**Background**

We make fire-fighting equipment and sell it through dealers to fuel depots, docks and warehouses. They ask for an electric fire water monitor: a fixed water cannon that is aimed and switched between jet and fog from a control cabinet. Fitters install and service it on site. Dealers also show it dry in their showrooms. We expect to sell 300 a year.

**Goals**

- Deliver 30 L/s at 0.8 MPa, with a straight jet that reaches at least 50 m in still air.
- Change to a fog cone of at least 100 degrees within 7 s.
- Turn through at least 300 degrees, and tilt from 40 degrees below level to 80 above, at 7 degrees/s or more.
- Hold its aim under full jet with the power off.
- If power fails, let one person turn and tilt it by hand under full jet, with no more than 100 N. Hand controls must not move under power.
- Works cost at most EUR 3,000, including the showroom stand.

**Constraints**

- Inlet: DN100 PN16 flange to EN 1092-1, facing down, on a riser at least 1 m above the deck.
- Clean water from a fire main, up to 1.6 MPa at rest.
- Outdoors, IP65. Sites with explosive gas are excluded.
- Supply: 24 V DC from our existing cabinet, which gives 25 A and holds the reversing motor drivers. Motors are rated at no more than 270 W together.
- In every position it stays within 750 mm of the inlet's axis and 750 mm above the inlet's face.
- Mass at most 95 kg with the stand.
- Showroom stand no larger than 550 mm square.
- Wearing parts must be standard sizes that a dealer can stock.

## Design

**Keeping the jet near the pan axis**

The jet sets the loads. At 0.8 MPa water leaves at √(2 × 800,000 / 1,000) = 40 m/s. So 30 L/s needs 750 mm² of opening and pushes back with 30 × 40 = 1,200 N. Wherever that force passes the pan axis, the pan drive has to hold it.

The shortest waterway is one elbow, a tilt swivel and an outlet elbow. With bends of 120 mm radius and a swivel 121 mm long, the jet stands 361 mm off the pan axis and twists it with 433 N m. Two arms with the nozzle between them would remove the twist, but they need a split waterway and a second tilt swivel, which the cost aim doesn't allow. I choose a single loop: up, over, and back through a 180 degree return bend, so that the tilt swivel faces back toward the pan axis. The jet then passes 70 mm beside the axis, and the twist is 84 N m. It also crosses the tilt axis, so the tilt drive carries no jet load.

The loop is 121 x 4 mm pipe in stainless 304, welded. At 1.6 MPa its hoop stress is 1.6 × 113 / 8 = 23 MPa. A one-piece casting would need a large curved core; at 300 a year, pressed bends and sawn pipe suit the cost aim better. The bends aren't catalogue sizes, so a fittings works presses them to order. The inlet is the standard flange, 220 mm across with eight 18 mm holes on 180 mm.

**Turning under pressure**

At rest, pressure pulls each swivel apart with 1.6 × π/4 × 117.4² = 17 kN. Even at 0.8 MPa, a plain thrust ring with a friction of 0.1 would add 8.7 kN × 0.1 × 0.06 m = 52 N m of drag. I use two rows of 44 stainless balls, 8 mm across, fed in through plugged holes. Each carries about 240 N from pressure alone at 1.6 MPa. The races are cut straight into the 304 spigot and sleeve and aren't hardened. They turn slowly and seldom, but dents will show first here. Their contact stress has still to be worked out; if 304 can't bear it, both pieces need hardened race rings.

The spigot is sand cast and turned, and the sleeve is turned. In each, the races and their neighbouring seats are cut in one chucking. The water seal's seat opens toward the bolted flange, so a fitter changes the O-ring by parting that joint and never disturbs the balls. Water that passes it leaves by a weep hole, and a second ring guards the races.

**Holding aim without a brake**

Pan needs 84 N m for the jet and, by estimate, 40 for seals and balls. Tilt carries the outlet, nozzle and water, about 27 kg. With their centre taken as 0.25 m out that is 66 N m, plus the same 40. One drive fits both axes, which halves the number of different drive parts.

A spur or planetary gearbox would need a brake to hold the aim. Two single-start worms in series, with lead angles of 4.5 and 4.8 degrees, lock themselves at rest, when friction is highest. A 24 V, 90 W motor at 3,000 rpm gives 0.29 N m. Through 36:1 at 65 % and 64:1 at 47 % that becomes 200 N m at 7.8 degrees/s, and 400 N m at the driver's current limit. The limit also sizes the structure:

- The main worm's thrust is 400 / 0.080 = 5.0 kN, taken by a 51103 thrust bearing at each end.
- Three M8 studs lock the wheel to the spigot, with 400 / 0.06 / 3 = 2.2 kN on each.
- At the end stop, 77 mm from the axis, the force is 5.2 kN. On the stop screw's 10.2 mm nose, 9 mm from its thread, that bends to about 450 MPa, so the screw is hardened 42CrMo4.

The gear housing takes the worm's side load, the stop and the thrust one way, so it is ductile iron. The other way the thrust goes through the actuator case and its four M8 studs, 1.3 kN on each. Cast aluminium saves mass there, but the strength of its threads must first be checked with the studs tightened. Both are sand cast: iron doesn't suit a die, and 600 aluminium cases a year don't repay one. The worms are hardened C45 on bought, throated bronze wheels.

The hand drive must enter after the motor's worm, which can't be driven backwards. A sliding dog couples the output shaft either to the motor's wheel or to the handwheel's own short shaft. It leaves the first after 3.2 mm of lift and enters the second at 3.8 mm, so the two are never joined and the handwheel stands still under power. A pawl holds hand drive in until the motor's first turn knocks it out. Under full jet the wheel needs 124 / (64 × 0.47) = 4.1 N m, or 58 N at its rim, and moves the monitor 5.6 degrees a turn.

An 80:1 worm on the output shaft turns four cams, which work two travel switches and two signal switches. The whole pan takes 61 turns of that shaft, so the cams stay within one turn.

**From jet to fog**

Water leaves round an 84 mm baffle through a 2.9 mm gap: π × 84 × 2.9 = 765 mm². Six vanes upstream straighten the flow. A sleeve outside the barrel gathers the water into a jet when forward. Drawn back 45 mm, it frees a cone that follows the barrel's 120 degree lip.

I could move the baffle instead, but its rod would need a seal in the waterway. A dry push rod beside the barrel is easier to service. It pulls 102 mm off centre, so the sleeve could jam. With two PTFE strips 78.5 mm apart it locks only at a friction of 78.5 / (2 × 102) = 0.38, against about 0.1 for PTFE. The same motor and first stage turn a screw of 6 mm lead, which moves the sleeve at 8.3 mm/s. That screw gets 6.8 N m, which at 45 % makes 3 kN at 5 A, and the driver's 3.5 A limit keeps it to about 2 kN. I allow 1 kN for seals and water drag, still to be measured. Two 6003 bearings carry the screw. Barrel, sleeve and baffle are turned aluminium.

**Leads, assembly and service**

Pan stops short of a full turn, so there is no slip ring; the supply cable needs slack for the travel. It plugs into a junction box on the bend, and three conduits run from there to the drives. The one to the spray drive is 1 m long, to follow the tilt.

The welded bend gets its sleeves and gear housings first. It is lowered onto the inlet spigot until the flange rests on the spigot's end. That brings the races level, and the balls go in. The pan worm goes in next. The outlet and its worm follow the same way, then actuators built on the bench, nozzle, push rod and box. Bearings, O-rings and switches are standard sizes.

The showroom stand is a folded 4 mm steel tray, 475 mm square, for dry display only. Four feet of 35 mm steel angle, welded to its sides, take the bolts that hold it to the floor.

**Against the brief**

- Flow: to be tested. 765 mm² leaves only 2 % for losses, so it may fall slightly short at 0.8 MPa; a wider baffle gap is the remedy.
- Reach and fog pattern: to be tested. The lip is cut for 120 degrees.
- Jet to fog: met by calculation, 5.4 s at the motor's rated speed.
- Travel and speed: met, 344 degrees of pan, 45 down to 90 up, 7.8 degrees/s. The closed motor cans shed little heat, so I rate the motors for ten minutes at a time.
- Holding aim: to be tested, since vibration can make worms creep, most of all in hand drive, where the main worm holds alone. If it creeps, the output shaft needs a brake.
- Hand controls still under power: missed in one case. The handwheels stand still, but a clutch lever left in hand drive swings back about 16 degrees when its motor starts. A switch on each lever must bar its motor until the lever is pushed fully home, and a catch released by hand must replace the pawl. Remote aiming on that axis waits until then.
- Hand effort: met by calculation once moving, 58 N. Breaking loose from rest takes more and is to be tested. The spray sleeve has no hand drive and stays where power left it.
- 1.6 MPa at rest: to be proved by pressure test.
- Inlet: met, a DN100 PN16 flange facing down, with eight 18 mm holes on 180 mm.
- Supply: met, 3 × 90 = 270 W; the current limits add up to 23.5 A.
- Size: met, 681 mm out and 677 mm up at the nozzle's mouth. The conduit's arc is to be checked on the first machine.
- Mass: met by estimate, 85 kg with the stand; to be weighed.
- IP65: to be tested. Every cover has an O-ring, or O-ring cord in a groove.
- Stand: met, 545 mm over its feet. On a showroom floor the nozzle touches down at about 35 degrees below level, so there the lower travel cam is set to 30, which keeps it about 30 mm clear. Someone leaning on the level nozzle could tip a loose stand: even with the 85 kg centred on it, 85 × 9.81 × 0.2725 / (0.681 − 0.2725) = 556 N tips it over the toe of a foot. So it must be bolted down, with an M10 anchor through each foot. Under 1,000 N at the nozzle the far anchor, 0.496 m from the tray's opposite edge, is pulled with 1,000 × (0.681 − 0.2375) / 0.496 = 894 N, or, if its foot pries on its toe, with up to 1,000 × (0.681 − 0.2375) / 0.475 × 35 / 14 = 2,334 N. The anchor must be rated for that in its floor, and the bending of the 4 mm tray under the same push is yet to be calculated.
- Standard wearing parts: missed in part. O-rings, shaft seals, bearings and switches are standard. Flat gaskets for the junction box and the spray drive's cover would be cut to order, so both seal on 1.5 mm O-ring cord in a groove, which a dealer can stock by the metre. But the worms and the bronze wheels are made to order, the spray drive's lead screw has its end turned to order, and a worn race means a new spigot or sleeve. For these I know no cheap standard part: will the buyer accept them as spares in our own sizes?
- Cost: not costed. The single loop, pressed bends, sand castings, shared actuator and common motor unit all serve it, but only quotes for the pieces can show whether EUR 3,000 is enough.

The model that follows doesn't yet have the change to the clutch levers. That holds up its release, and so do the open sums, the costing and the buyer's answer on the made-to-order spares.

design.py (build123d, millimetres) builds the pieces and their assembly, and ends with product, the parts list, where each made piece names the folder of its shop programs. Its other words: bodies: what moves as one, the first standing still; joins: how the copies of a body hold; joints: a tree, each at 0 in the pose drawn; stops: copies that meet at the end of a range; couples: gears, screws, belts and cables; followers: pushed along until they touch; springs: their two ends; cables: drawn only; order: each copy with the way it comes from, and how far; show: about six seconds of the product at work; bends: pressed aside as the other moves; yearly: how many are made in a year; spec: the ratings, loads, sizes and flows of such a product; drives: what moves each axis; tools: tool points with their payload; tolerances: datums, sizes and fits that matter, by piece. Part 1 of 4:

FILE: design.py
"""Electric fire water monitor, 30 L/s at 0.8 MPa: pan, tilt and jet/fog sleeve, on its stand."""

import math
from collections import namedtuple
from functools import cache

from build123d import *


# ------------------------------------------------------------------ ways of giving sizes
# A turned piece is a list of corners (diameter, z) or (diameter, z, chamfer); a negative chamfer is a radius.
# Holes enter at their places and run along -z. kind: drill, flat (flat floor), ream or tap.
Holes = namedtuple("Holes", "places kind d depth through pitch", defaults=(False, None))
COARSE = {2: 0.4, 3: 0.5, 4: 0.7, 5: 0.8, 6: 1, 8: 1.25, 10: 1.5, 12: 1.75}
GROOVE_W = {1.5: 2, 2: 2.6, 3: 3.8, 3.5: 4.3}  # by the O-ring's cord
UNDER = Rot(180, 0, 0)  # enters from below
ALONG_X, ALONG_Y = Rot(0, 90, 0), Rot(-90, 0, 0)  # lay a piece's z along +x or +y
AGAINST_X, AGAINST_Y = Rot(0, -90, 0), Rot(90, 0, 0)
STOCK, DRAFT = 2.5, 1.5  # machining stock and draft of the castings
PRESS, REAMING_STOCK = 0.02, 0.25  # seats of outer rings and dowels are N7
KEY_PLAY, KEY_FLANK = 0.06, 0.03  # DIN 6885: a hub's keyway is D10 (0.03 to 0.078 over) and its key h9 (0 to 0.03 under)
SHIM = 0.5  # picked at assembly, so that each worm has 0.05 of end float


def circle_of(count, pcd, z, start=0, way=Location()):
    return [Rot(0, 0, start + 360 * k / count) * Pos(pcd / 2, 0, z) * way for k in range(count)]


def radial(d, z, *angles):
    return [Rot(0, 0, a) * Pos(d / 2, 0, z) * ALONG_X for a in angles]


def corners_of(x, y, z, way=Location()):
    return [Pos(i * x, j * y, z) * way for i, j in ((1, 1), (-1, 1), (-1, -1), (1, -1))]


def seal_groove(d, against, z, cord, squeeze=0.2):
    """Corners of an O-ring groove in diameter d that seals against another diameter."""
    floor, half = round(against + math.copysign(2 * (1 - squeeze) * cord, d - against), 1), GROOVE_W[cord] / 2
    return [(d, z - half), (floor, z - half), (floor, z + half), (d, z + half)]


class WormGear:
    """A right-handed single-start worm and its wheel, 20 degree flanks."""

    def __init__(self, module, teeth, centres, face, thread, backlash):
        self.module, self.teeth, self.centres, self.face, self.thread, self.backlash = module, teeth, centres, face, thread, backlash
        self.helix = round(math.degrees(math.asin(module / (2 * centres - module * teeth))), 1)
        self.lead = round(math.pi * module / math.cos(math.radians(self.helix)), 3)
        self.wheel_d = teeth * module / math.cos(math.radians(self.helix))
        self.wheel_tip = round(self.wheel_d + 2 * module, 2)
        self.wheel_rim = round(self.wheel_tip + module, 1)  # of a throated wheel, either side of its throat
        self.wheel_lead = math.pi * self.wheel_d / math.tan(math.radians(self.helix))
        self.twist = 360 * face / self.wheel_lead
        self.worm_d = 2 * centres - self.wheel_d
        self.worm_tip, self.worm_root = round(self.worm_d + 2 * module, 1), round(self.worm_d - 2.4 * module, 1)

    def groove(self, d):
        """Width of the worm's groove at diameter d."""
        return self.lead / 2 + self.backlash + (d - self.worm_d) * math.tan(math.radians(20))


MAIN_GEAR = WormGear(module=2.5, teeth=64, centres=96, face=18, thread=44, backlash=0.16)
MOTOR_GEAR = WormGear(module=1.5, teeth=36, centres=36, face=14, thread=26, backlash=0.1)
COUNT_GEAR = WormGear(module=0.4, teeth=80, centres=28, face=5, thread=10, backlash=0.1)
MOTOR_RPM = 3000

# ------------------------------------------------------------------ axes
HEADING, HOUSING_TURN = -10, 4  # main bend and pan worm, from the stand's edge
ELEVATION, TILT_WORM_SLOPE = 55, 50
PAN_RANGE, TILT_RANGE, SPRAY_RANGE = (-172, 172), (-45 - ELEVATION, 90 - ELEVATION), (-40, 5)  # where the travel switches open
SPRAY_OVERRUN = 4  # from switch to stop, twice the motor's coast
SPRAY_STOPS = (SPRAY_RANGE[0] - SPRAY_OVERRUN, SPRAY_RANGE[1] + SPRAY_OVERRUN)

# ------------------------------------------------------------------ stand and inlet
# The stand is for display, dry. In service the inlet flange is bolted to a riser by all eight holes.
STAND_W, STAND_H, STAND_T, STAND_BEND, STAND_GAP = 475, 77, 4, 6, 0.8  # the corners keep their bend reliefs
INLET_D, INLET_T, INLET_PCD, INLET_HOLE, INLET_BORE, INLET_TURN = 220, 20, 180, 18, 102, 20  # EN 1092-1, DN100 PN16, with a hub
RAISED_FACE = (158, 3)  # EN 1092-1 form B
STUB_D, STUB_WALL, PAN_Z = 140, 5, 90
INLET_FLANGE = [(INLET_BORE, 0, 1), (RAISED_FACE[0], 0), (RAISED_FACE[0] + 2 * RAISED_FACE[1], RAISED_FACE[1]), (INLET_D, RAISED_FACE[1], 1), (INLET_D, INLET_T, 1.5),
                (STUB_D + 9, INLET_T), (STUB_D + 3, INLET_T + 3), (STUB_D + 0.6, INLET_T + 3), (STUB_D + 0.6, INLET_T), (INLET_BORE, INLET_T, 1)]
INLET_HOLES = [Holes(circle_of(8, INLET_PCD, INLET_T), "drill", INLET_HOLE, INLET_T, True)]
STAND_BOLTS = circle_of(4, INLET_PCD, STAND_H, INLET_TURN)
STAND_FOOT, STAND_FEET = (35, 4, 5, 60), circle_of(4, STAND_W, 0)  # steel angle: leg, thickness, root radius, length
FLOOR_BOLT = (12, 21)  # hole for an M10 anchor, and how far it stands from the tray

# ------------------------------------------------------------------ swivel: z = 0 on the spigot's collar, the worm lies along x
PIPE_D, PIPE_WALL, WATERWAY = 121, 4, 100
PIPE_BORE = PIPE_D - 2 * PIPE_WALL
HOUSING_D, HOUSING_BORE, COLLAR_T, COLLAR_FACE_D = 184, 170, 18, 160
HOUSING_FOOT, HOUSING_RELIEF, HOUSING_CEILING, HOUSING_TOP, SLEEVE_SEAT = 18.5, 60, 69, 77, 78
NECK_D, SLEEVE_PILOT, JOINT_D, JOINT_T, JOINT_Z, JOINT_PCD = 146, 124, 175, 11, 118, 160
WHEEL_FOOT, WHEEL_BORE, WHEEL_HUB, WORM_Z, STUD_Z = 27, 120, 144, 48, 33
JOURNAL, RACE_BORE, DUST_LAND = 117.4, 118, HOUSING_BORE - 0.8
SPIGOT_TOP = JOINT_Z - 0.2  # the flange rests on it while the balls are fed, and they lift it clear
BALL_D, BALL_PCD, BALLS, RACES, PLUG_ANGLES = 8, (JOURNAL + RACE_BORE) / 2, 44, (87, 99), (90, 105)
# Each race is a gothic arch: the balls bear on its flanks at 54 degrees, and the joint has 0.055 of play each way, 0.11 at the dust seal's land.
# As in stainless pipe swivels the races are not hardened: they turn seldom and slowly, and are rolled in at test pressure.
RACE_R, RACE_OFFSET, RACE_LIP, RACE_APEX = 4.12, 0.07, 4.35, (1.2, 4.3)  # half the width over the broken lips; the grease groove's width and depth
DUST_SEAL_Z, FACE_SEAL_D, FACE_GROOVE = 22.5, 131, (4, 2.3)
# The water seal's seat is open to the flange, whose lip shuts it. What passes the seal runs out at the weep hole, and a second ring keeps it from the balls.
WATER_SEAT, FLANGE_LIP, WEEP_Z, WEEP_ANGLE, BACK_SEAL_Z = 123.2, 2, 109.4, 135, 105.8  # the tilt swivel weeps downward
WATER_SEAT_Z = JOINT_Z - FLANGE_LIP - GROOVE_W[3.5]
NECK_FOOT, FOOT_SEAL_D, FOOT_GROOVE = (149.5, 2), 145.5, (2, 1.15)  # an O-ring under the neck keeps rain from the gears
STOP_PCD, STOP_Z, STOP_ROOM, STOP_PIN, STOP_PIN_DEPTH, STOP_PAD_R = 154, 32.5, 7.5, (8, 32), 20.5, 12  # the wheel keeps the pins in their holes
STOP_THREAD, STOP_NOSE, STOP_HEAD = (12, 1.5, 13), (10.2, 25.5), (16, 6)  # the nose bears the drive's stall, 5.2 kN, at 450 MPa
STOP_SCREW = [(0, -STOP_NOSE[1]), (STOP_NOSE[0], -STOP_NOSE[1], 0.7), (STOP_NOSE[0], -STOP_THREAD[2] - 0.9), (STOP_THREAD[0], -STOP_THREAD[2]), (STOP_THREAD[0], -2.5, 0.8), (9.8, -2.5), (9.8, 0),
              (18, 0, 0.5), (18, STOP_HEAD[1], 1), (0, STOP_HEAD[1])]
SPIGOT = [(PIPE_BORE, 0), (PIPE_D + 0.4, 0), (PIPE_D + 0.4, -3), (STUB_D - 2 * STUB_WALL - 0.4, -3, 1.5), (STUB_D - 2 * STUB_WALL - 0.4, 0),
          (COLLAR_FACE_D, 0), (COLLAR_FACE_D, 1.5), (HOUSING_D, 1.5, 1), (HOUSING_D, COLLAR_T, 0.5), (DUST_LAND, COLLAR_T),
          *seal_groove(DUST_LAND, HOUSING_BORE, DUST_SEAL_Z, 3), (DUST_LAND, WHEEL_FOOT, 0.7), (WHEEL_BORE - 0.04, WHEEL_FOOT),
          (WHEEL_BORE - 0.04, 57), (JOURNAL, 59), (JOURNAL, SPIGOT_TOP - 2.5), (JOURNAL - 2.4, SPIGOT_TOP), (WATERWAY, SPIGOT_TOP, 1), (WATERWAY, 25)]
STUD_ANGLES = (45, 165, 285)
SPIGOT_HOLES = [Holes(circle_of(12, STOP_PCD, WHEEL_FOOT), "flat", STOP_PIN[0] + 0.03, STOP_PIN_DEPTH), Holes(radial(WHEEL_BORE, STUD_Z, *STUD_ANGLES), "drill", 8.1, 4)]  # the first are reamed
MAIN_FACE = (WORM_Z - MAIN_GEAR.face / 2, WORM_Z + MAIN_GEAR.face / 2)
WORM_WHEEL = [(WHEEL_BORE, WHEEL_FOOT, 1), (WHEEL_HUB, WHEEL_FOOT, 0.5), (WHEEL_HUB, MAIN_FACE[0]), (MAIN_GEAR.wheel_rim, MAIN_FACE[0]),
              (MAIN_GEAR.wheel_rim, MAIN_FACE[1]), (WHEEL_BORE, MAIN_FACE[1], 0.5)]
WORM_WHEEL_HOLES = [Holes(radial(WHEEL_HUB, STUD_Z, *STUD_ANGLES), "tap", 8, 12.5, True)]
SLEEVE_SCREW_PCD, DOWEL_ANGLE, STUD_PLACES = 136, 210, (5, 11)
JOINT_PLACES = circle_of(12, JOINT_PCD, JOINT_Z)
JOINT_STUDS = [JOINT_PLACES[k] for k in STUD_PLACES]
JOINT_SCREWS = [p for k, p in enumerate(JOINT_PLACES) if k not in STUD_PLACES]
SWIVEL_SLEEVE = [(RACE_BORE, SLEEVE_SEAT - 5, 1), (SLEEVE_PILOT - 0.06, SLEEVE_SEAT - 5, 0.5), (SLEEVE_PILOT - 0.06, SLEEVE_SEAT), (NECK_FOOT[0], SLEEVE_SEAT, 0.3),
                 (NECK_FOOT[0], SLEEVE_SEAT + NECK_FOOT[1]), (NECK_D, SLEEVE_SEAT + NECK_FOOT[1]), (NECK_D, JOINT_Z - JOINT_T), (JOINT_D, JOINT_Z - JOINT_T, 1), (JOINT_D, JOINT_Z, 0.7),
                 (WATER_SEAT, JOINT_Z, 0.7), (WATER_SEAT, WATER_SEAT_Z), (RACE_BORE, WATER_SEAT_Z), *seal_groove(RACE_BORE, JOURNAL, BACK_SEAL_Z, 2, 0.18)[::-1]]
# The plug seats on its head, and its nose stands 0.35 clear of the balls. Its thread ends short of the race, which only a plain hole crosses.
PLUG_HEAD, PLUG_SEAT, PLUG_THREAD, PLUG_NOSE, PLUG_SLOT = (13, 4), 1, (10, 1, 5.5), (8.1, 8.8), 2
BALL_PLUG = [(0, -PLUG_NOSE[1]), (PLUG_NOSE[0], -PLUG_NOSE[1], 0.3), (PLUG_NOSE[0], -PLUG_THREAD[2] - 0.6), (PLUG_THREAD[0], -PLUG_THREAD[2]), (PLUG_THREAD[0], -1.5, 0.4), (8.6, -1.5), (8.6, 0),
             (PLUG_HEAD[0], 0), (*PLUG_HEAD, 0.7), (0, PLUG_HEAD[1])]
BALL_PLUGS = [radial(NECK_D - 2 * PLUG_SEAT, z, a)[0] for z, a in zip(RACES, PLUG_ANGLES)]
RACE_NIPPLE = radial(NECK_D, sum(RACES) / 2, 75)[0]  # feeds both races
SWIVEL_SLEEVE_HOLES = [Holes(JOINT_SCREWS, "drill", 6.6, JOINT_T, True), Holes(JOINT_STUDS, "tap", 8, JOINT_T, True),
                       Holes(circle_of(6, SLEEVE_SCREW_PCD, SLEEVE_SEAT, 0, UNDER), "tap", 5, 9),
                       Holes(circle_of(1, SLEEVE_SCREW_PCD, SLEEVE_SEAT, DOWEL_ANGLE, UNDER), "ream", 5 - PRESS, 7),
                       Holes([RACE_NIPPLE], "tap", 6, 7.5), Holes([RACE_NIPPLE], "drill", 2.5, 14.5, True), Holes(radial(JOINT_D, WEEP_Z, WEEP_ANGLE), "drill", 2.5, 29, True)]
BALL_HOLES = [Holes([p * Pos(0, 0, PLUG_SEAT) for p in BALL_PLUGS], "flat", PLUG_HEAD[0] + 0.5, PLUG_SEAT), Holes(BALL_PLUGS, "drill", PLUG_NOSE[0] + 0.2, 13.5, True),
              Holes(BALL_PLUGS, "tap", PLUG_THREAD[0], PLUG_THREAD[2] + 1.5, False, PLUG_THREAD[1])]
SOCKET_Z = 3
LIP_BORE, LIP_PILOT = RACE_BORE + 0.4, WATER_SEAT - 0.1
BEND_FLANGE = [(WATERWAY + 6, 0), (LIP_BORE, 0), (LIP_BORE, -FLANGE_LIP), (LIP_PILOT, -FLANGE_LIP), (LIP_PILOT, 0),
               (JOINT_D, 0, 0.7), (JOINT_D, JOINT_T, 1), (PIPE_D + 11, JOINT_T), (PIPE_D + 5, JOINT_T + 3),
               (PIPE_D + 2.6, JOINT_T + 3), (PIPE_D + 0.5, SOCKET_Z + 3), (PIPE_D + 0.5, SOCKET_Z), (PIPE_BORE, SOCKET_Z), (WATERWAY + 6, 1)]
BEND_FLANGE_HOLES = [Holes([Pos(0, 0, JOINT_T - JOINT_Z) * p for p in JOINT_SCREWS], "tap", 6, JOINT_T, True),
                     Holes([Pos(0, 0, JOINT_T - JOINT_Z) * p for p in JOINT_STUDS], "drill", 8.4, JOINT_T, True)]  # ISO 273, fine: the studs clock the flange
TUBE_D, TUBE_BORE, TUBE_END, PLATE_X, PLATE_T, PLATE_W, MOUNT_SQUARE = 56, 40, -78, 99, 7, 78, 60
NUT_SEAT, NUT_SEAT_R = 21.5, 4  # the plate's back is milled flat from so far off the worm
CAP_T, CAP_PCD, CAP_SPIGOT, CAP_SEAL_Z = 6, 48, 9, 4.5
TUBE_RELIEF, MESH_WINDOW = 42, 30
WORM_AXIS = Pos(0, -MAIN_GEAR.centres, WORM_Z) * ALONG_X
THRUST_T, WORM_BEARING = 9, (17, 40, 12)  # 51103 and 6203
THRUST_ENDS = (TUBE_END + CAP_SPIGOT, PLATE_X - CAP_SPIGOT)
WORM_SHOULDERS = (THRUST_ENDS[0] + THRUST_T + WORM_BEARING[2], THRUST_ENDS[1] - THRUST_T - WORM_BEARING[2])
NIPPLES = [circle_of(1, 165, HOUSING_TOP, angle)[0] for angle in (50, 125)]  # angled, so that the gun comes from the side
STOP_PLACE = radial(2 * PLATE_X, STOP_Z, 0)[0]  # its pad is faced with the plate
SCREW_SEATS = Holes(circle_of(6, SLEEVE_SCREW_PCD, HOUSING_CEILING - 1.5, 0, UNDER), "flat", 10, 1.5)
GEAR_HOUSING_HOLES = [Holes(circle_of(6, SLEEVE_SCREW_PCD, SLEEVE_SEAT), "drill", 5.5, SLEEVE_SEAT - HOUSING_CEILING, True),
                      Holes(circle_of(1, SLEEVE_SCREW_PCD, SLEEVE_SEAT, DOWEL_ANGLE), "ream", 5.03, SLEEVE_SEAT - HOUSING_CEILING + 1.5, True),
                      Holes(NIPPLES, "tap", 6, HOUSING_TOP - HOUSING_CEILING + 4, True), Holes([STOP_PLACE], "tap", STOP_THREAD[0], PLATE_X - HOUSING_BORE / 2 + 0.5, True, STOP_THREAD[1]),
                      Holes([WORM_AXIS * p for p in circle_of(6, CAP_PCD, TUBE_END, 0, UNDER)], "tap", 4, 7.5),
                      Holes([WORM_AXIS * p for p in corners_of(MOUNT_SQUARE / 2, MOUNT_SQUARE / 2, PLATE_X)], "drill", 9, PLATE_T + 1, True)]
TONGUE_W, TONGUE = 6, (PLATE_X + 1, PLATE_X + 11)  # couples the worm to the actuator
MAIN_WORM = [(0, THRUST_ENDS[0] - 3), (16.96, THRUST_ENDS[0] - 3, 0.8), (16.96, WORM_SHOULDERS[0] - 12.5), (17.01, WORM_SHOULDERS[0] - 12), (17.01, WORM_SHOULDERS[0]),
             (23, WORM_SHOULDERS[0], 0.5), (23, -MAIN_GEAR.thread / 2, -1), (MAIN_GEAR.worm_tip, -MAIN_GEAR.thread / 2, 1.5), (MAIN_GEAR.worm_tip, MAIN_GEAR.thread / 2, 1.5),
             (23, MAIN_GEAR.thread / 2, -1), (23, WORM_SHOULDERS[1], 0.5), (17.01, WORM_SHOULDERS[1]), (17.01, WORM_SHOULDERS[1] + 12), (16.96, WORM_SHOULDERS[1] + 12.5),
             (16.96, TONGUE[1], 0.8), (0, TONGUE[1])]
WORM_SEAT, CAP_PILOT = TUBE_BORE - PRESS, TUBE_BORE - 0.08
WORM_CAP = [(0, -CAP_T), (TUBE_D, -CAP_T, 1), (TUBE_D, 0, 0.3), (CAP_PILOT, 0), *seal_groove(CAP_PILOT, TUBE_BORE, CAP_SEAL_Z, 2),
            (CAP_PILOT, CAP_SPIGOT - SHIM, 0.7), (19, CAP_SPIGOT - SHIM, 0.3), (19, CAP_SPIGOT - 5), (0, CAP_SPIGOT - 5)]
CAP_SCREWS = circle_of(6, CAP_PCD, -CAP_T, 0, UNDER)
WORM_CAP_HOLES = [Holes(CAP_SCREWS, "drill", 4.5, CAP_T, True)]

# ------------------------------------------------------------------ main bend
ELBOW_R, RETURN_R, RETURN_DROP, TOP_PIPE_L, TAIL_PIPE_L = 120, 125, 22, 75, 24
GAUGE_AT, GAUGE_BOSS_H, GAUGE_D, GAUGE_T, GAUGE_RISE = 61, 18, 52, 27, 30
TOP_PIPE_HOLES = [Holes(radial(PIPE_D, GAUGE_AT, 0), "drill", 12, PIPE_WALL + 0.5, True)]
GAUGE_BOSS = [(11.8, -PIPE_WALL, 0.5), (11.8, 0), (20, 0), (20, GAUGE_BOSS_H, 1), (0, GAUGE_BOSS_H), (0, -PIPE_WALL)]
GAUGE_BOSS_HOLES = [Holes([Pos(0, 0, GAUGE_BOSS_H)], "tap", 14, 11.5, False, 1.5), Holes([Pos(0, 0, GAUGE_BOSS_H)], "drill", 5, GAUGE_BOSS_H + PIPE_WALL, True)]

# ------------------------------------------------------------------ motor unit, shared by the three drives: z = 0 on the case's pad, z outward
MOTOR_D, MOTOR_L, MOTOR_FACE, MOTOR_SHAFT, MOTOR_BOSS = 54, 84, 8, 23, 2
MOTOR_HOUSING_D, MOTOR_HOUSING_L, MOTOR_ROOM, MOTOR_PILOT, CAN_PCD = 80, 34, 64, 7, 71.5
CAN_D, CAN_L, CAN_FLANGE, CAN_SPIGOT, ENTRY_Z, ENTRY_FLAT, WIRE_PCD = 64, 63, 5, 6, 18, 37.5, 59
MOTOR_HOUSING = [(22.05, -MOTOR_PILOT, 0.5), (TUBE_BORE - 0.05, -MOTOR_PILOT, 0.7), *seal_groove(TUBE_BORE - 0.05, TUBE_BORE, -MOTOR_PILOT / 2, 2), (TUBE_BORE - 0.05, 0),
                 (MOTOR_HOUSING_D, 0, 1), (MOTOR_HOUSING_D, MOTOR_HOUSING_L, 0.5), (MOTOR_ROOM, MOTOR_HOUSING_L, 0.8), (MOTOR_ROOM, MOTOR_FACE), (22.05, MOTOR_FACE, 0.5)]
MOTOR_SCREW_PCD = 29
MOTOR_SCREWS = circle_of(4, MOTOR_SCREW_PCD, -MOTOR_PILOT, 45, UNDER)
ENTRY = radial(2 * ENTRY_FLAT, ENTRY_Z, 0)[0]  # M20 x 1.5 conduit entry
WIRE_HOLES, WIRE_WINDOW, WIRE_SEAL_SEAT = circle_of(4, WIRE_PCD, 0, 0, UNDER)[1:3], 13, (17, 1.2)  # the windows pass the leads with their plugs on
MOTOR_HOUSING_HOLES = [Holes(circle_of(4, CAN_PCD, MOTOR_HOUSING_L, 45), "drill", 4.5, MOTOR_HOUSING_L, True),
                       Holes(WIRE_HOLES, "flat", *WIRE_SEAL_SEAT), Holes(WIRE_HOLES, "flat", WIRE_WINDOW, ENTRY_Z + 4),
                       Holes(MOTOR_SCREWS, "drill", 3.4, MOTOR_PILOT + MOTOR_FACE, True),
                       Holes(radial(MOTOR_HOUSING_D, ENTRY_Z, 0), "flat", 27, MOTOR_HOUSING_D / 2 - ENTRY_FLAT), Holes([ENTRY], "tap", 20, 7.5, True, 1.5)]
MOTOR_CAN = [(57, -CAN_SPIGOT, 0.5), (MOTOR_ROOM - 0.06, -CAN_SPIGOT, 0.5), *seal_groove(MOTOR_ROOM - 0.06, MOTOR_ROOM, -CAN_SPIGOT / 2, 1.5), (MOTOR_ROOM - 0.06, 0),
             (MOTOR_HOUSING_D, 0, 0.5), (MOTOR_HOUSING_D, CAN_FLANGE, 1), (CAN_D, CAN_FLANGE), (CAN_D, CAN_L, -3), (0, CAN_L), (0, CAN_L - 3.5), (57, CAN_L - 3.5)]
CAN_SCREWS = circle_of(4, CAN_PCD, CAN_FLANGE, 45)
MOTOR_CAN_HOLES = [Holes(CAN_SCREWS, "drill", 4.5, CAN_FLANGE, True)]
TIP_BEARING, TIP_SEAT, WORM_HUB_L, WORM_SET_SCREW = (8, 22, 7), 24, 20, -9  # 608
HUB_THRUST = (8, 16, 5)  # F8-16M: takes the worm's thrust to the motor's boss
WORM_HUB_END = MOTOR_FACE - MOTOR_BOSS - HUB_THRUST[2] - SHIM
TIP_BORE = TIP_BEARING[1] - 0.005  # J7


def motor_worm_corners(pad):
    """The motor's worm for a case whose pad lies so far from the mesh."""
    g, end, hub = MOTOR_GEAR, -TIP_SEAT - TIP_BEARING[2], pad + WORM_HUB_END
    return [(0, end), (8.005, end, 0.5), (8.005, -TIP_SEAT), (12, -TIP_SEAT, 0.3), (12, -g.thread / 2, -0.8), (g.worm_tip, -g.thread / 2, 1), (g.worm_tip, g.thread / 2, 1),
            (12, g.thread / 2, -0.8), (12, hub - WORM_HUB_L), (16, hub - WORM_HUB_L, 1), (16, hub, 0.5), (0, hub)]


def motor_worm_holes(pad):
    return [Holes([Pos(0, 0, pad + WORM_HUB_END)], "ream", 8.02, MOTOR_SHAFT - MOTOR_FACE + WORM_HUB_END + 1), Holes(radial(16, pad + WORM_SET_SCREW, 0), "tap", 4, 4.6, True)]


WHEEL_BOSS, WHEEL_FACE, WHEEL_KEY = -13, MOTOR_GEAR.face / 2, (-3, 5, 14, 17)  # middle, width, length, shaft
DRIVE_WHEEL = [(17.05, WHEEL_BOSS, 0.5), (22.5, WHEEL_BOSS, 0.3), (22.5, -WHEEL_FACE), (MOTOR_GEAR.wheel_rim, -WHEEL_FACE), (MOTOR_GEAR.wheel_rim, WHEEL_FACE), (17.05, WHEEL_FACE, 0.3)]
PLATE_PIN, PLATE_PINS = (4, 12), circle_of(2, 28, WHEEL_FACE, 90)
DRIVE_WHEEL_HOLES = [Holes(PLATE_PINS, "drill", PLATE_PIN[0] + 0.05, PLATE_PIN[1] / 2 + 1)]
WHEEL_RING = (16.4, 19.9, 1.2)  # snap ring SW 17: groove, outside, thickness


def ring_groove(d, z):
    """Corners of the groove for a wheel's snap ring, from height z up."""
    return [(d, z), (WHEEL_RING[0], z), (WHEEL_RING[0], z + WHEEL_RING[2] + 0.1), (d, z + WHEEL_RING[2] + 0.1)]


# ------------------------------------------------------------------ actuator: origin on the mounting face, x along the output, z to the cover, y to the motor
CASE_L, CASE_D, CASE_ROOM, CASE_FLANGE_W, CASE_FLANGE_T = 109, 74, 62, 76, 22
CASE_CORE = 64  # 2.6 clear of the drive wheel
BOWL_X, BOWL_D, BOWL_NECK_D, BOWL_NECK_Z, BOWL_WAIST, BOWL_TOP, BOWL_BORE = 60, 124, 94, 42, 71, 101, 113
LUG_PCD, LUG_R, LUG_FOOT, LUG_T = 128, 9, 74, 8
WHEEL_X, CASE_PAD, CAM_X, CAM_FOOT, DECK_Z, DECK_T, DECK_PCD = 66, 63, 39, -6, 89, 4, 96
LEVER_X, LEVER_Z, LEVER_FACE, LEVER_SWING, LEVER_DROOP, LEVER_L = 91.5, -24, 46, 16.5, 7, 66
PLATE_SIZE, CASE_LABEL, RIVET = (36, 42, 1), (78, -44, 16), (2, 5)
PLATE_RIVETS, CASE_PLATE = corners_of(PLATE_SIZE[0] / 2 - 3.5, PLATE_SIZE[1] / 2 - 3.5, PLATE_SIZE[2]), Pos(CASE_LABEL) * AGAINST_Y
FRONT_SEAT, REAR_BORE, REAR_SPIGOT = 16, 60, 6
REAR_PCD, REAR_T, REAR_LUG_R, REAR_LUG_L = 76, 7, 6.5, 11
FRONT_BEARING, REAR_BEARING = (20, 42, 12), (15, 32, 9)  # 6004 and 6002
FRONT_BEARING_Z = FRONT_SEAT - FRONT_BEARING[2]
BOWL = Pos(BOWL_X, 0, 0)
CASE_MESH = Pos(WHEEL_X, 0, MOTOR_GEAR.centres) * ALONG_Y * Rot(0, 0, 180)
CAM_AXIS = Pos(CAM_X, COUNT_GEAR.centres, 0)
LEVER_AXIS = Pos(LEVER_X, -LEVER_FACE, LEVER_Z) * ALONG_Y
LEVER_BORE, LEVER_DEPTH, FAR_JOURNAL, SPINDLE_L = 16, 69, 8, 80  # the spindle runs in both walls of the case
KEEPER, KEEPER_Z, KEEPER_R, KEEPER_SLOT = (5, 20), 10, 6.5, 5.2  # a pin across the boss, inside the seal
LEVER_KEEPER = Pos(LEVER_X, KEEPER_Z - LEVER_FACE, LEVER_Z - KEEPER_R - KEEPER[0] / 2 - 0.03) * ALONG_X
DECK_SCREWS = circle_of(3, DECK_PCD, DECK_Z, 70)


def pad_holes(mesh, pad, wire, thread=7.5):
    """What a case needs for the motor unit: the screws and the way for the leads."""
    return [Holes([mesh * p for p in circle_of(4, CAN_PCD, pad, 45)], "tap", 4, thread), Holes([mesh * circle_of(4, WIRE_PCD, pad)[wire]], "flat", WIRE_WINDOW, 15)]


def rivet_holes(plate):
    return Holes([plate * p for p in PLATE_RIVETS], "drill", RIVET[0], RIVET[1] + 0.5)


CASE_HOLES = [Holes([ALONG_X * p for p in corners_of(MOUNT_SQUARE / 2, MOUNT_SQUARE / 2, 0, UNDER)], "tap", 8, 14),
              Holes([ALONG_X * p for p in circle_of(4, REAR_PCD, CASE_L)], "tap", 4, 6.5),
              Holes([BOWL * p for p in circle_of(4, LUG_PCD, BOWL_TOP, 45)], "tap", 5, 13.5), Holes([BOWL * p for p in DECK_SCREWS], "tap", 4, 9.5),
              Holes([CAM_AXIS * Pos(0, 0, CAM_FOOT + STOCK)], "flat", 20, STOCK), Holes([CAM_AXIS * Pos(0, 0, CAM_FOOT)], "ream", 10, 8.5),
              *pad_holes(CASE_MESH, CASE_PAD, 1), Holes([LEVER_AXIS * UNDER], "ream", LEVER_BORE, LEVER_DEPTH), Holes([LEVER_AXIS * Pos(0, 0, LEVER_DEPTH) * UNDER], "ream", FAR_JOURNAL, SPINDLE_L - LEVER_DEPTH + 1)]
CASE_JIG_HOLES = [Holes([LEVER_KEEPER * Pos(0, 0, 15)], "ream", KEEPER[0] - PRESS, 30, True), rivet_holes(CASE_PLATE)]
SHAFT_SEAL, SHAFT_SEAL_Z = (17, 28, 6), -6  # runs on the main worm, and shuts the actuator off from the gear housing
OUTPUT_CAP = [(22, -CAP_SPIGOT, 0.3), (CAP_PILOT, -CAP_SPIGOT, 0.7), *seal_groove(CAP_PILOT, TUBE_BORE, -CAP_SEAL_Z, 2), (CAP_PILOT, 0), (CASE_ROOM - 0.05, 0, 0.5),
              *seal_groove(CASE_ROOM - 0.05, CASE_ROOM, CAP_SEAL_Z, 1.5), (CASE_ROOM - 0.05, FRONT_SEAT, 0.7), (FRONT_BEARING[1] - PRESS, FRONT_SEAT, 0.5), (FRONT_BEARING[1] - PRESS, FRONT_BEARING_Z), (36, FRONT_BEARING_Z), (36, 1), (SHAFT_SEAL[1], 1, 0.5),
              (SHAFT_SEAL[1], SHAFT_SEAL_Z), (22, SHAFT_SEAL_Z)]
REAR_BEARING_Z, LIP_SEAL, REAR_TOP = 4, (15, 24, 5), 20
LIP_SEAL_Z = REAR_TOP - LIP_SEAL[2]
REAR_CAP = [(44, -REAR_SPIGOT, 0.5), (REAR_BORE - 0.05, -REAR_SPIGOT, 0.5), *seal_groove(REAR_BORE - 0.05, REAR_BORE, -REAR_SPIGOT / 2, 1.5), (REAR_BORE - 0.05, 0), (REAR_PCD + 2 * REAR_LUG_R + 1, 0),
            (REAR_PCD + 2 * REAR_LUG_R + 1, REAR_T), (57, REAR_T), (57, 13, -2), (32, REAR_TOP, -2), (LIP_SEAL[1], REAR_TOP, 0.3), (LIP_SEAL[1], LIP_SEAL_Z), (22, LIP_SEAL_Z), (22, REAR_BEARING_Z + 10),
            (28, REAR_BEARING_Z + 10), (28, REAR_BEARING_Z + 9), (32, REAR_BEARING_Z + 9), (32, REAR_BEARING_Z - 0.4, 0.5), (44, REAR_BEARING_Z - 0.4)]
REAR_SCREWS = circle_of(4, REAR_PCD, REAR_T)
REAR_CAP_HOLES = [Holes(REAR_SCREWS, "drill", 4.5, REAR_T, True)]
HUB_X, HUB_L, HUB_BORE, SHAFT_END = 131, 18, 12, 164

# the clutch: the dog lies in the drive wheel's plate, or, lifted, in the hand shaft's cup, and never in both
CLUTCH_D, CLUTCH_FACE, CLUTCH_NOSE, CLUTCH_END, CLUTCH_ROOM, DOG_SLOT, DOG_SLOT_L = 56, 12.5, 35, 15, 21, (6.2, 5), 38
CLUTCH_FLOOR = CLUTCH_END - DOG_SLOT[1]
CLUTCH_BORE = 17.6  # clear of the shaft: the plate rides on the bronze wheel, by its two pins
CLUTCH_PLATE = [(CLUTCH_BORE, WHEEL_FACE, 0.3), (CLUTCH_D, WHEEL_FACE, 1.5), (CLUTCH_D, CLUTCH_FACE, 0.3), (CLUTCH_NOSE, CLUTCH_FACE), (CLUTCH_NOSE, CLUTCH_END, 0.5), (CLUTCH_ROOM, CLUTCH_END, 0.3),
                (CLUTCH_ROOM, CLUTCH_FLOOR), (CLUTCH_BORE, CLUTCH_FLOOR)]
CLUTCH_PLATE_HOLES = [Holes([p * UNDER for p in PLATE_PINS], "ream", PLATE_PIN[0] - PRESS, CLUTCH_END - WHEEL_FACE, True)]
DOG_X, DOG_L, DOG_D, DOG_HUB, DOG_COLLAR, DOG_POCKET, DOG_LUG, DOG_LIFT = WHEEL_X + CLUTCH_END, 16.5, 26, 8.5, (36, 6.5), 27, (5.6, 3.2), 6.9
CUP_X, CUP_DEPTH, CUP_BORE, REAR_SEAT = DOG_X + DOG_L + DOG_LIFT + 0.1, DOG_SLOT[1], 27, CASE_L + REAR_BEARING_Z
BUSH, BUSH_FLANGE, SPRING_SEAT = (10, 12, 12), (18, 1), (12, 26, 1)
SEAT_STEP = SPRING_SEAT[0] - 0.1  # on the output shaft: it centres the AS 1226 washer that seats the dog's spring
BUSH_X = CUP_X + CUP_DEPTH - BUSH_FLANGE[1]
SPRING_D, SPRING_WIRE, SPRING_FREE, SPRING_ENDS = 25.2, 1.5, 45, (DOG_X + DOG_HUB, BUSH_X - SPRING_SEAT[2])
SPRING_L = SPRING_ENDS[1] - SPRING_ENDS[0]
DOG_KEY, HUB_KEY = (DOG_X + 9.1, 5, 18, 17), (HUB_X + HUB_L / 2, 4, 14, HUB_BORE)  # middle, width, length, shaft
OUTPUT_SHAFT = [(0, 2), (20.01, 2, 0.7), (20.01, FRONT_SEAT), (24, FRONT_SEAT, 0.3), (24, 21, 0.5), (18, 21), (18, CAM_X - COUNT_GEAR.thread / 2),
                (COUNT_GEAR.worm_tip, CAM_X - COUNT_GEAR.thread / 2, 0.4), (COUNT_GEAR.worm_tip, CAM_X + COUNT_GEAR.thread / 2, 0.4), (18, CAM_X + COUNT_GEAR.thread / 2),
                (18, WHEEL_X + WHEEL_BOSS - 3), (22, WHEEL_X + WHEEL_BOSS - 3, 0.3), (22, WHEEL_X + WHEEL_BOSS, 0.3), (17, WHEEL_X + WHEEL_BOSS),
                *ring_groove(17, WHEEL_X + CLUTCH_FLOOR + 0.1), (17, SPRING_ENDS[1] - 0.3, 0.5), (SEAT_STEP, SPRING_ENDS[1] - 0.3),
                (SEAT_STEP, SPRING_ENDS[1] + 0.2), (9.97, BUSH_X - 0.3), (9.97, BUSH_X + BUSH[2], 0.7), (0, BUSH_X + BUSH[2])]
HAND_SHAFT = [(CUP_BORE, CUP_X, 0.3), (DOG_COLLAR[0], CUP_X, 0.3), (DOG_COLLAR[0], REAR_SEAT - 1, 0.3), (20, REAR_SEAT - 1), (20, REAR_SEAT), (15.01, REAR_SEAT), (15.01, REAR_SEAT + 9),
              (14.96, REAR_SEAT + 9.5), (14.96, HUB_X, 0.4), (HUB_BORE - 0.03, HUB_X), (HUB_BORE - 0.03, HUB_X + HUB_L - 1, 0.3), (7.8, HUB_X + HUB_L - 1), (7.8, HUB_X + HUB_L + 2),
              (10, HUB_X + HUB_L + 2, 0.9), (10, SHAFT_END, 1), (0, SHAFT_END), (0, CUP_X + CUP_DEPTH), (CUP_BORE, CUP_X + CUP_DEPTH)]
HAND_SHAFT_HOLES = [Holes([Pos(0, 0, CUP_X + CUP_DEPTH) * UNDER], "ream", BUSH[1], BUSH[2])]
DOG = [(17.06, -DOG_LUG[1], 0.3), (DOG_D, -DOG_LUG[1], 0.3), (DOG_D, DOG_COLLAR[1]), (*DOG_COLLAR, 0.3),
       (DOG_COLLAR[0], DOG_L + DOG_LUG[1], 0.3), (DOG_POCKET, DOG_L + DOG_LUG[1], 0.3), (DOG_POCKET, DOG_HUB), (17.06, DOG_HUB)]

# The fork lifts the dog's collar on both sides of the shaft, and the dog's spring brings it back with 850 N mm
FORK_T, FORK_W, FORK_ARM, FORK_GAP, FORK_THROAT, FORK_PLAY, FORK_SCREW = 5, 38, 24.5, DOG_D + 1.2, 7.4, 0.3, 7
FORK_FLAT = LEVER_X - (DOG_X + DOG_COLLAR[1] - FORK_PLAY)  # of the spindle, from its axis
FORK_PLACE = Plane((-FORK_FLAT - FORK_T, 0, LEVER_FACE), x_dir=(0, 0, 1), z_dir=(1, 0, 0)).location  # on the spindle
FORK_SCREWS = [Pos(side * FORK_SCREW, 0, FORK_T) for side in (-1, 1)]
# The latch: when the lever is thrown, a spring stands the pawl up between the fork and the clutch plate, and it holds the dog in the hand shaft.
# The motor's first turn, either way, drags the pawl's foot from under it, and the dog drops back
LATCH_ANGLE, PAWL_T, PAWL_HUB, PAWL_FOOT, PAWL_TOE, PAWL_ARM, PAWL_PIN = 15.5, 2, 7, 2.4, 0.7, 21.5, (4, 6, 4)  # shoulder screw: diameter, length, thread
PAWL_COIL, PAWL_WIRE, PAWL_TURNS, PAWL_TANG, TANG_BEND = 7, 0.5, 3, 2, 0.75
PAWL_PIVOT = Pos(-FORK_FLAT - FORK_T / 2, -PAWL_ARM, LEVER_FACE + FORK_W / 2)  # on the spindle


def pivot_height(swing):
    """Of the pawl's pivot over the clutch plate."""
    return LEVER_X + PAWL_PIVOT.position.rotate(Axis.Z, swing).X - WHEEL_X - CLUTCH_FACE


PAWL_L = round(pivot_height(LATCH_ANGLE), 1)
PAWL_CORNER = Vector(PAWL_L - PAWL_TOE, PAWL_FOOT / 2 - PAWL_TOE)
PAWL_TILT = math.degrees(math.acos((pivot_height(0) - PAWL_TOE) / PAWL_CORNER.length) + math.atan2(PAWL_CORNER.Y, PAWL_CORNER.X))  # it lies on the plate under power
PAWL_SWING, PAWL_WRAP = PAWL_TILT - LATCH_ANGLE, 360 * PAWL_TURNS - 90 + PAWL_TILT
TANG_LAG = math.degrees(math.atan(2 * TANG_BEND / PAWL_COIL))  # from a tang to the start of the coil
PAWL_GAP = PAWL_PIN[1] - PAWL_T - 0.1
PAWL_PLACE, COIL_PLACE = PAWL_PIVOT * Pos(0, 0, PAWL_GAP) * Rot(0, 0, 180 - PAWL_TILT), PAWL_PIVOT * Rot(0, 0, 90)
PAWL_HOLES = [Holes([Pos(0, 0, PAWL_T)], "ream", PAWL_PIN[0] + 0.05, PAWL_T, True), Holes([Pos(PAWL_COIL / 2, 0, PAWL_T)], "drill", 0.7, PAWL_T, True)]
FORK_HOLES = [Holes(FORK_SCREWS, "tap", 4, FORK_T, True), Holes([FORK_PLACE.inverse() * PAWL_PIVOT], "tap", 3, (FORK_W - FORK_GAP) / 2 + 0.2, True),
              Holes([FORK_PLACE.inverse() * COIL_PLACE * Pos(PAWL_COIL / 2, 0, 0)], "drill", 0.7, PAWL_TANG + 1)]

SPINDLE_HEAD, SPINDLE_SEAL_Z = (26, 14), 3.5
SPINDLE_FLAT, SPINDLE_RELIEF = (LEVER_FACE - FORK_W / 2 - 1, LEVER_FACE + FORK_W / 2 + 1), (5.2, 20)  # the relief clears the dog's collar
LEVER_SPINDLE = [(0, -SPINDLE_HEAD[1]), (SPINDLE_HEAD[0], -SPINDLE_HEAD[1], 1.5), (SPINDLE_HEAD[0], -0.3, 0.3), (LEVER_BORE - 0.08, -0.3),
                 *seal_groove(LEVER_BORE - 0.08, LEVER_BORE, SPINDLE_SEAL_Z, 1.5, 0.17), (LEVER_BORE - 0.08, SPINDLE_FLAT[1], 0.5), (FAR_JOURNAL - 0.06, SPINDLE_FLAT[1]),
                 (FAR_JOURNAL - 0.06, SPINDLE_L, 0.7), (0, SPINDLE_L)]
LEVER_PLACE, LEVER_STUB = radial(SPINDLE_HEAD[0] - 3, -SPINDLE_HEAD[1] / 2 - 0.5, 180 - LEVER_DROOP)[0], (8, 16)
FORK_SCREW_MOUTHS = [FORK_PLACE * p * Pos(0, 0, FORK_FLAT + LEVER_BORE / 2) for p in FORK_SCREWS]
LEVER_SPINDLE_HOLES = [Holes([LEVER_PLACE * Pos(0, 0, 1.5)], "flat", 10.5, 1.5), Holes([LEVER_PLACE], "ream", LEVER_STUB[0], LEVER_STUB[1] + 0.5),
                       Holes(FORK_SCREW_MOUTHS, "flat", 7.5, FORK_FLAT + LEVER_BORE / 2 - 5.5), Holes(FORK_SCREW_MOUTHS, "drill", 4.3, LEVER_BORE, True)]
LEVER = [(0, -LEVER_STUB[1]), (LEVER_STUB[0] + 0.04, -LEVER_STUB[1], 0.7), (LEVER_STUB[0] + 0.04, 0), (10, 0, 0.3), (10, LEVER_L, -3), (0, LEVER_L)]
HANDWHEEL_D, RIM_D, DISH, SPOKE_W, SPOKE_T, HUB_D = 155, 14, 13, 29, 6, 28
COVER_D, COVER_H, COVER_WALL, COVER_SPIGOT, COVER_ROOM, COVER_ENTRY, COVER_ENTRY_Z, COVER_ENTRY_R = 118, 38, 5, 7, 105, -78, 18, 64
COVER_BAND = 6  # the rim that carries the lugs
COVER_FACED = 50  # the gland's pad is faced right across
COVER_SEAT = [(COVER_ROOM + 1, -COVER_SPIGOT), (BOWL_BORE - 0.08, -COVER_SPIGOT, 0.5), *seal_groove(BOWL_BORE - 0.08, BOWL_BORE, -COVER_SPIGOT / 2, 1.5), (BOWL_BORE - 0.08, 0)]
COVER_SCREWS = circle_of(4, LUG_PCD, LUG_T, 45)
COVER_GLAND = radial(2 * COVER_ENTRY_R, COVER_ENTRY_Z, COVER_ENTRY)[0]
COVER_HOLES = [Holes(COVER_SCREWS, "drill", 5.5, LUG_T, True), Holes([COVER_GLAND], "tap", 20, 14, True, 1.5)]

# limit switches and their cams
COUNT_WHEEL = [(10, CAM_FOOT, 0.3), (16, CAM_FOOT, 0.3), (16, -COUNT_GEAR.face / 2), (COUNT_GEAR.wheel_tip, -COUNT_GEAR.face / 2), (COUNT_GEAR.wheel_tip, COUNT_GEAR.face / 2), (10, COUNT_GEAR.face / 2, 0.3)]
# A subminiature switch opens with its leaf 8.8 +- 0.8 from its holes, 1.2 in from where it is drawn. The lobes bring it to 8.0, and each cam is set to its switch.
SWITCH, SWITCH_HOLES, SWITCH_TAB, LEAF_OUT, LEAF_TOUCH, LEAF_TRIP = (10.2, 19.8, 6.4), (7.3, 4.75), 8, 2.7, 6.2, 1.2
CAM_R, CAM_LOBE, CAM_LOBE_R, CAM_T, CAM_GAP, CAMS = 8.5, 11.3, 2, 6, 9.3, 4
CAM_LEAD = round(math.degrees(math.acos((CAM_GAP + LEAF_TRIP - CAM_LOBE_R) / (CAM_LOBE - CAM_LOBE_R))))
CAM_TOP = DECK_Z + DECK_T + CAMS * SWITCH[2] + 2
CAM_SHAFT = [(0, CAM_FOOT - 7.5), (9.95, CAM_FOOT - 7.5, 0.5), (9.95, CAM_FOOT - 0.3), (10.04, CAM_FOOT), (10.04, COUNT_GEAR.face / 2), (12, COUNT_GEAR.face / 2, 0.3), (12, DECK_Z - 0.3, 0.3),
             (7.95, DECK_Z - 0.3), (7.95, CAM_TOP, 0.5), (0, CAM_TOP)]
CAM_HOLES = [Holes([Pos(0, 0, CAM_T)], "ream", 8, CAM_T, True), Holes(radial(2 * CAM_R, CAM_T / 2, 180), "tap", 3, 5, True)]
DECK_D, DECK_WIRE_HOLE, GROMMET_LIP = BOWL_BORE - 0.6, (22, 24, 17), 1
DECK_CAM = Pos(CAM_X - BOWL_X, COUNT_GEAR.centres, DECK_T)
DECK_SWITCH = DECK_CAM * Pos(CAM_GAP + LEAF_OUT, -LEAF_TOUCH, 0)
SWITCH_SCREWS = [Pos(SWITCH_HOLES[0], side * SWITCH_HOLES[1], 0) for side in (-1, 1)]
LIMIT_BOARD, LIMIT_BOARD_HOLES, BOARD_T, SPACER_H = (50, 32), (21.5, 12.5), 1.6, 5
LIMIT_PLUGS = {"supply": (-8, 3), "motor": (8, 3), "signal": (0, -11), "first": (-12.5, -11), "second": (12.5, -11)}  # the first two lie flat, and open toward +y
DECK_BOARD = Pos(0, -24, DECK_T)
DECK_HOLES = [Holes([DECK_CAM], "ream", 8, DECK_T, True), Holes([DECK_SWITCH * p for p in SWITCH_SCREWS], "tap", 2, DECK_T, True),
              Holes([DECK_BOARD * p for p in corners_of(*LIMIT_BOARD_HOLES, 0)], "tap", 3, DECK_T, True)]

# ------------------------------------------------------------------ nozzle: z along the jet from the tilt axis, x toward the push rod
COLLAR, BARREL_D, BARREL_THREAD, BARREL_PILOT, BARREL_FOOT, BARREL_TIP = (131, 204, 214), 124.3, 110, 106, 180, 380
VANE_D, VANE_L, VANES, VANE_T, VANE_RING, VANE_HUB, BARREL_BORE, THROAT = 92, 66, 6, 3, 3.5, 24, 86, 64
SLEEVE_BORE, SLEEVE_STEPS, MOUTH, SLEEVE_SEALS, TAIL_SEAL_Z = 125, ((147, 280), (160, 310)), 423, (322, 352), 185
# The sleeve rides on two PTFE strips 78.5 apart, which both stay in its bore; it would lock on them at a friction of 0.38, and they have 0.1.
GUIDE_STRIP, GUIDE_STRIPS, VANE_SEAT = (1.5, 6.3), (294, 372.5), VANE_D + 0.1
STRIP_PLAY = 0.15  # of the sleeve on its strips, before both pieces are anodised
STRIP_SEAT = SLEEVE_BORE - STRIP_PLAY - 2 * GUIDE_STRIP[0]
LIP_D, FOG_ANGLE, BAFFLE_D, JET_GAP, BAFFLE_T = 100, 120, 84, 2.9, 8  # 760 mm2 round the baffle: 30 L/s at 0.8 MPa
LIP_RISE = 1 / math.tan(math.radians(FOG_ANGLE / 2)) / 2

BAFFLE_Z = round(BARREL_TIP - (LIP_D - BAFFLE_D) * LIP_RISE + JET_GAP / math.sin(math.radians(FOG_ANGLE / 2)), 1)
OUTLET_TUBE = [(PIPE_BORE, ELBOW_R), (PIPE_D, ELBOW_R, 1.5), (PIPE_D, COLLAR[1]), (COLLAR[0], COLLAR[1], 1), (COLLAR[0], COLLAR[2], 1), (BARREL_THREAD, COLLAR[2], 0.5),
               (BARREL_THREAD, 195), (BARREL_THREAD + 1, 195), (BARREL_THREAD + 1, 191), (BARREL_PILOT, 191, 1.5), (BARREL_PILOT, BARREL_FOOT - 0.2), (BARREL_BORE, BARREL_FOOT - 0.2), (BARREL_BORE, 172)]
STRIP_GROOVES = [[(d, z + side * (GUIDE_STRIP[1] / 2 + 0.1)) for d, side in ((BARREL_D, -1), (STRIP_SEAT, -1), (STRIP_SEAT, 1), (BARREL_D, 1))] for z in GUIDE_STRIPS]
BARREL = [(VANE_SEAT, BARREL_FOOT, 0.7), (BARREL_PILOT - 0.1, BARREL_FOOT, 0.7), *seal_groove(BARREL_PILOT - 0.1, BARREL_PILOT, TAIL_SEAL_Z, 2), (BARREL_PILOT - 0.1, 196), (BARREL_THREAD, 196, 1.3),
          (BARREL_THREAD, 210, 1.2), (107, 210), (107, COLLAR[2]), (BARREL_D, COLLAR[2], 0.5), *STRIP_GROOVES[0], *[c for z in SLEEVE_SEALS for c in seal_groove(BARREL_D, SLEEVE_BORE, z, 3.5, 0.15)],
          *STRIP_GROOVES[1], (BARREL_D, BARREL_TIP, 1.5), (LIP_D, BARREL_TIP), (THROAT, round(BARREL_TIP - (LIP_D - THROAT) * LIP_RISE, 1), -5), (THROAT, 345), (BARREL_BORE, 300),
          (BARREL_BORE, BARREL_FOOT + VANE_L), (VANE_SEAT, BARREL_FOOT + VANE_L)]
SLEEVE = [(SLEEVE_BORE, SLEEVE_STEPS[0][1], 1.5), (*SLEEVE_STEPS[0], 1.5), (SLEEVE_STEPS[0][0], SLEEVE_STEPS[1][1]), (*SLEEVE_STEPS[1], 1.5), (SLEEVE_STEPS[1][0], MOUTH, -3),
          (SLEEVE_BORE, MOUTH, 3)]
BAFFLE_FOOT, STEM_ENDS = BAFFLE_Z - 20, (BARREL_FOOT - 16, BAFFLE_Z + BAFFLE_T + 16)
STEM_BORE, STEM_SEAT = 12.5, 12.45
STEM = [(0, STEM_ENDS[0]), (12, STEM_ENDS[0], 1.2), (12, BARREL_FOOT + 2, 1), (9.4, BARREL_FOOT + 2), (9.4, BARREL_FOOT + 6), (STEM_SEAT, BARREL_FOOT + 6, 0.5), (STEM_SEAT, BARREL_FOOT + VANE_L),
        (18, BARREL_FOOT + VANE_L, 0.5), (18, BAFFLE_FOOT, 0.3), (STEM_SEAT, BAFFLE_FOOT), (STEM_SEAT, BAFFLE_Z + 2, 0.5), (9.4, BAFFLE_Z + 2), (9.4, BAFFLE_Z + 6), (12, BAFFLE_Z + 6, 1),
        (12, STEM_ENDS[1], 1.2), (0, STEM_ENDS[1])]
VANE_INSERT = [(STEM_BORE, 0), (VANE_D, 0, 0.5), (VANE_D, VANE_L, 0.5), (STEM_BORE, VANE_L)]
BAFFLE = [(STEM_BORE, BAFFLE_FOOT, 0.3), (19, BAFFLE_FOOT), (46, BAFFLE_Z - 4), (BAFFLE_D, BAFFLE_Z), (BAFFLE_D, BAFFLE_Z + BAFFLE_T, 2), (STEM_BORE, BAFFLE_Z + BAFFLE_T, 0.3)]

# ------------------------------------------------------------------ push rod: z as in the nozzle, on the screw's axis
ROD_OFFSET, ROD_ROLL, ROD_D, ROD_EYE, ROD_FLAT = 102, 11, 22, 316, 9
GUIDE_D, GUIDE_BORE, GUIDE_Z, GUIDE_PLATE, GUIDE_STEP, GUIDE_SCREW = 29, 24.5, 162, (70, 9), (33, 215), 24
BRACKET_FOOT, BRACKET_W, BRACKET_L, BRACKET_EAR, BRACKET_BOSS, BRACKET_SCREW = 75.5, 50, 14, 7, 22, 19
ROD_MESH_Z, ROD_PAD, ROD_CASE_Z, ROD_CASE_FLANGE_T, ROD_CASE_TOP = 119, 40, 72, 6.5, 138
ROD_BOX, ROD_FLANGE, ROD_COVER_BOX, ROD_COVER_Z, ROD_COVER_T = (-36, 62, 42), (-38, 66, -60, 46), (-35, 60, -50, 30), 46, 5
LID_CORD, LID_GROOVE = 1.5, (2, 1.15)  # O-ring cord, bonded end to end; its groove's width and depth
ROD_LOOP = (-34, 60, -49, 34.4, 8)  # the middle of the cord: its four sides and corner radius
ROD_PLATE = Plane((61.3, 8, 100), x_dir=(0, 0, -1), z_dir=(1, 0, 0)).location * Rot(-1, 0, 0)
SCREW_BEARING, SCREW_BEARINGS = (17, 35, 10), (ROD_MESH_Z - WHEEL_BOSS, GUIDE_Z - 13)  # 6003
SCREW_D, SCREW_LEAD, SCREW_TOP, SCREW_SHANK, NUT, NUT_PITCH = 12, 6, 253, (10, 18), (18, 20), 1.5  # Tr12 x 6 (P3), and M18 x 1.5 round the nut
ROD_COLLAR, ROD_FOOT, NUT_FLANGE = 235, 223, (22, 2)
# Neither stop turns: at jet the rod's collar meets the guide's land, and at fog the bracket meets the guide's end.
GUIDE_LAND, GUIDE_END = ROD_COLLAR + SPRAY_STOPS[1], ROD_EYE - BRACKET_L / 2 + SPRAY_STOPS[0]
SPINDLE_TOP, SPINDLE_FOOT, TAIL_FOOT, TAIL_D, TAIL_PITCH = ROD_FOOT - NUT_FLANGE[1] + SPRAY_STOPS[0] - 2, 98, 67.5, 14, 1.5
SCREW_PIN_Z, SPINDLE_KEY, SPINDLE_RING_Z = SPINDLE_TOP - 8, (ROD_MESH_Z - WHEEL_KEY[0], *WHEEL_KEY[1:]), ROD_MESH_Z - WHEEL_FACE - WHEEL_RING[2] - 0.15
WHEEL_ROOM = 62  # milled through the cored room, 1.6 clear of the drive wheel
ROD_MESH = Pos(MOTOR_GEAR.centres, 0, ROD_MESH_Z) * AGAINST_Y * Rot(0, 0, 90)
ROD_PAD_THREAD, PAD_BOSS = 7.1, (10, 13)  # the boss (diameter, reach from the pad) stands in the room behind one can screw, and keeps its hole blind
ROD_COVER_SCREWS = [Pos(x, y, 0) for x in (ROD_FLANGE[0] + 10, ROD_FLANGE[1] - 12) for y in (ROD_FLANGE[2] + 5, ROD_FLANGE[3] - 7)]
# Two nuts on the spindle's tail move a quarter as far as the rod, and each opens one switch. The bracket's edge lies in one of a nut's six notches:
# a notch sets its switch by 0.25, which is 1 at the sleeve. At a stop the leaf is 1.0 past its trip
TRIP_D, TRIP_T, TRIP_GAP, TRIP_NOTCHES, TRIP_NOTCH, TRIP_RATIO = 42, 5, 2, 6, (3.5, 3), TAIL_PITCH / SCREW_LEAD
TRIP_X, TRIP_ANGLE, TRIP_SCREWS, TRIP_SPACER, TRIP_SWITCH_X, TRIP_FOG = (18.5, 44), (40, 50, 3), [Pos(x, -34.5, 0) for x in (23, 36.5)], 15, 27, 68.75
TRIP_FOOT = ROD_CASE_Z - TRIP_SPACER - TRIP_ANGLE[2]
TRIP_Z = [TRIP_FOG - SPRAY_RANGE[0] * TRIP_RATIO + n * (TRIP_T + TRIP_GAP) for n in (0, 1)]
TRIP_JET = TRIP_Z[1] + TRIP_T + SPRAY_RANGE[1] * TRIP_RATIO
TRIP_SWITCHES = [Plane((TRIP_SWITCH_X, TRIP_ANGLE[2] / 2, TRIP_FOG + LEAF_TRIP - LEAF_OUT), x_dir=(0, 0, -1), z_dir=(0, 1, 0)).location,
                 Plane((TRIP_SWITCH_X, TRIP_ANGLE[2] / 2 + SWITCH[2], TRIP_JET - LEAF_TRIP + LEAF_OUT), x_dir=(0, 0, 1), z_dir=(0, -1, 0)).location]
TRIP_SWITCH_SCREWS = [Pos((s * p).position.X, TRIP_ANGLE[2] / 2, (s * p).position.Z) * ALONG_Y for s in TRIP_SWITCHES for p in SWITCH_SCREWS]
TRIP_BRACKET_HOLES = [Holes([Pos(0, 0, TRIP_FOOT) * p * UNDER for p in TRIP_SCREWS], "drill", 3.4, TRIP_ANGLE[2], True), Holes(TRIP_SWITCH_SCREWS, "tap", 2, TRIP_ANGLE[2], True)]
TRIP_NUT_HOLES = [Holes([Pos(0, 0, TRIP_T)], "tap", TAIL_D, TRIP_T, True, TAIL_PITCH)]
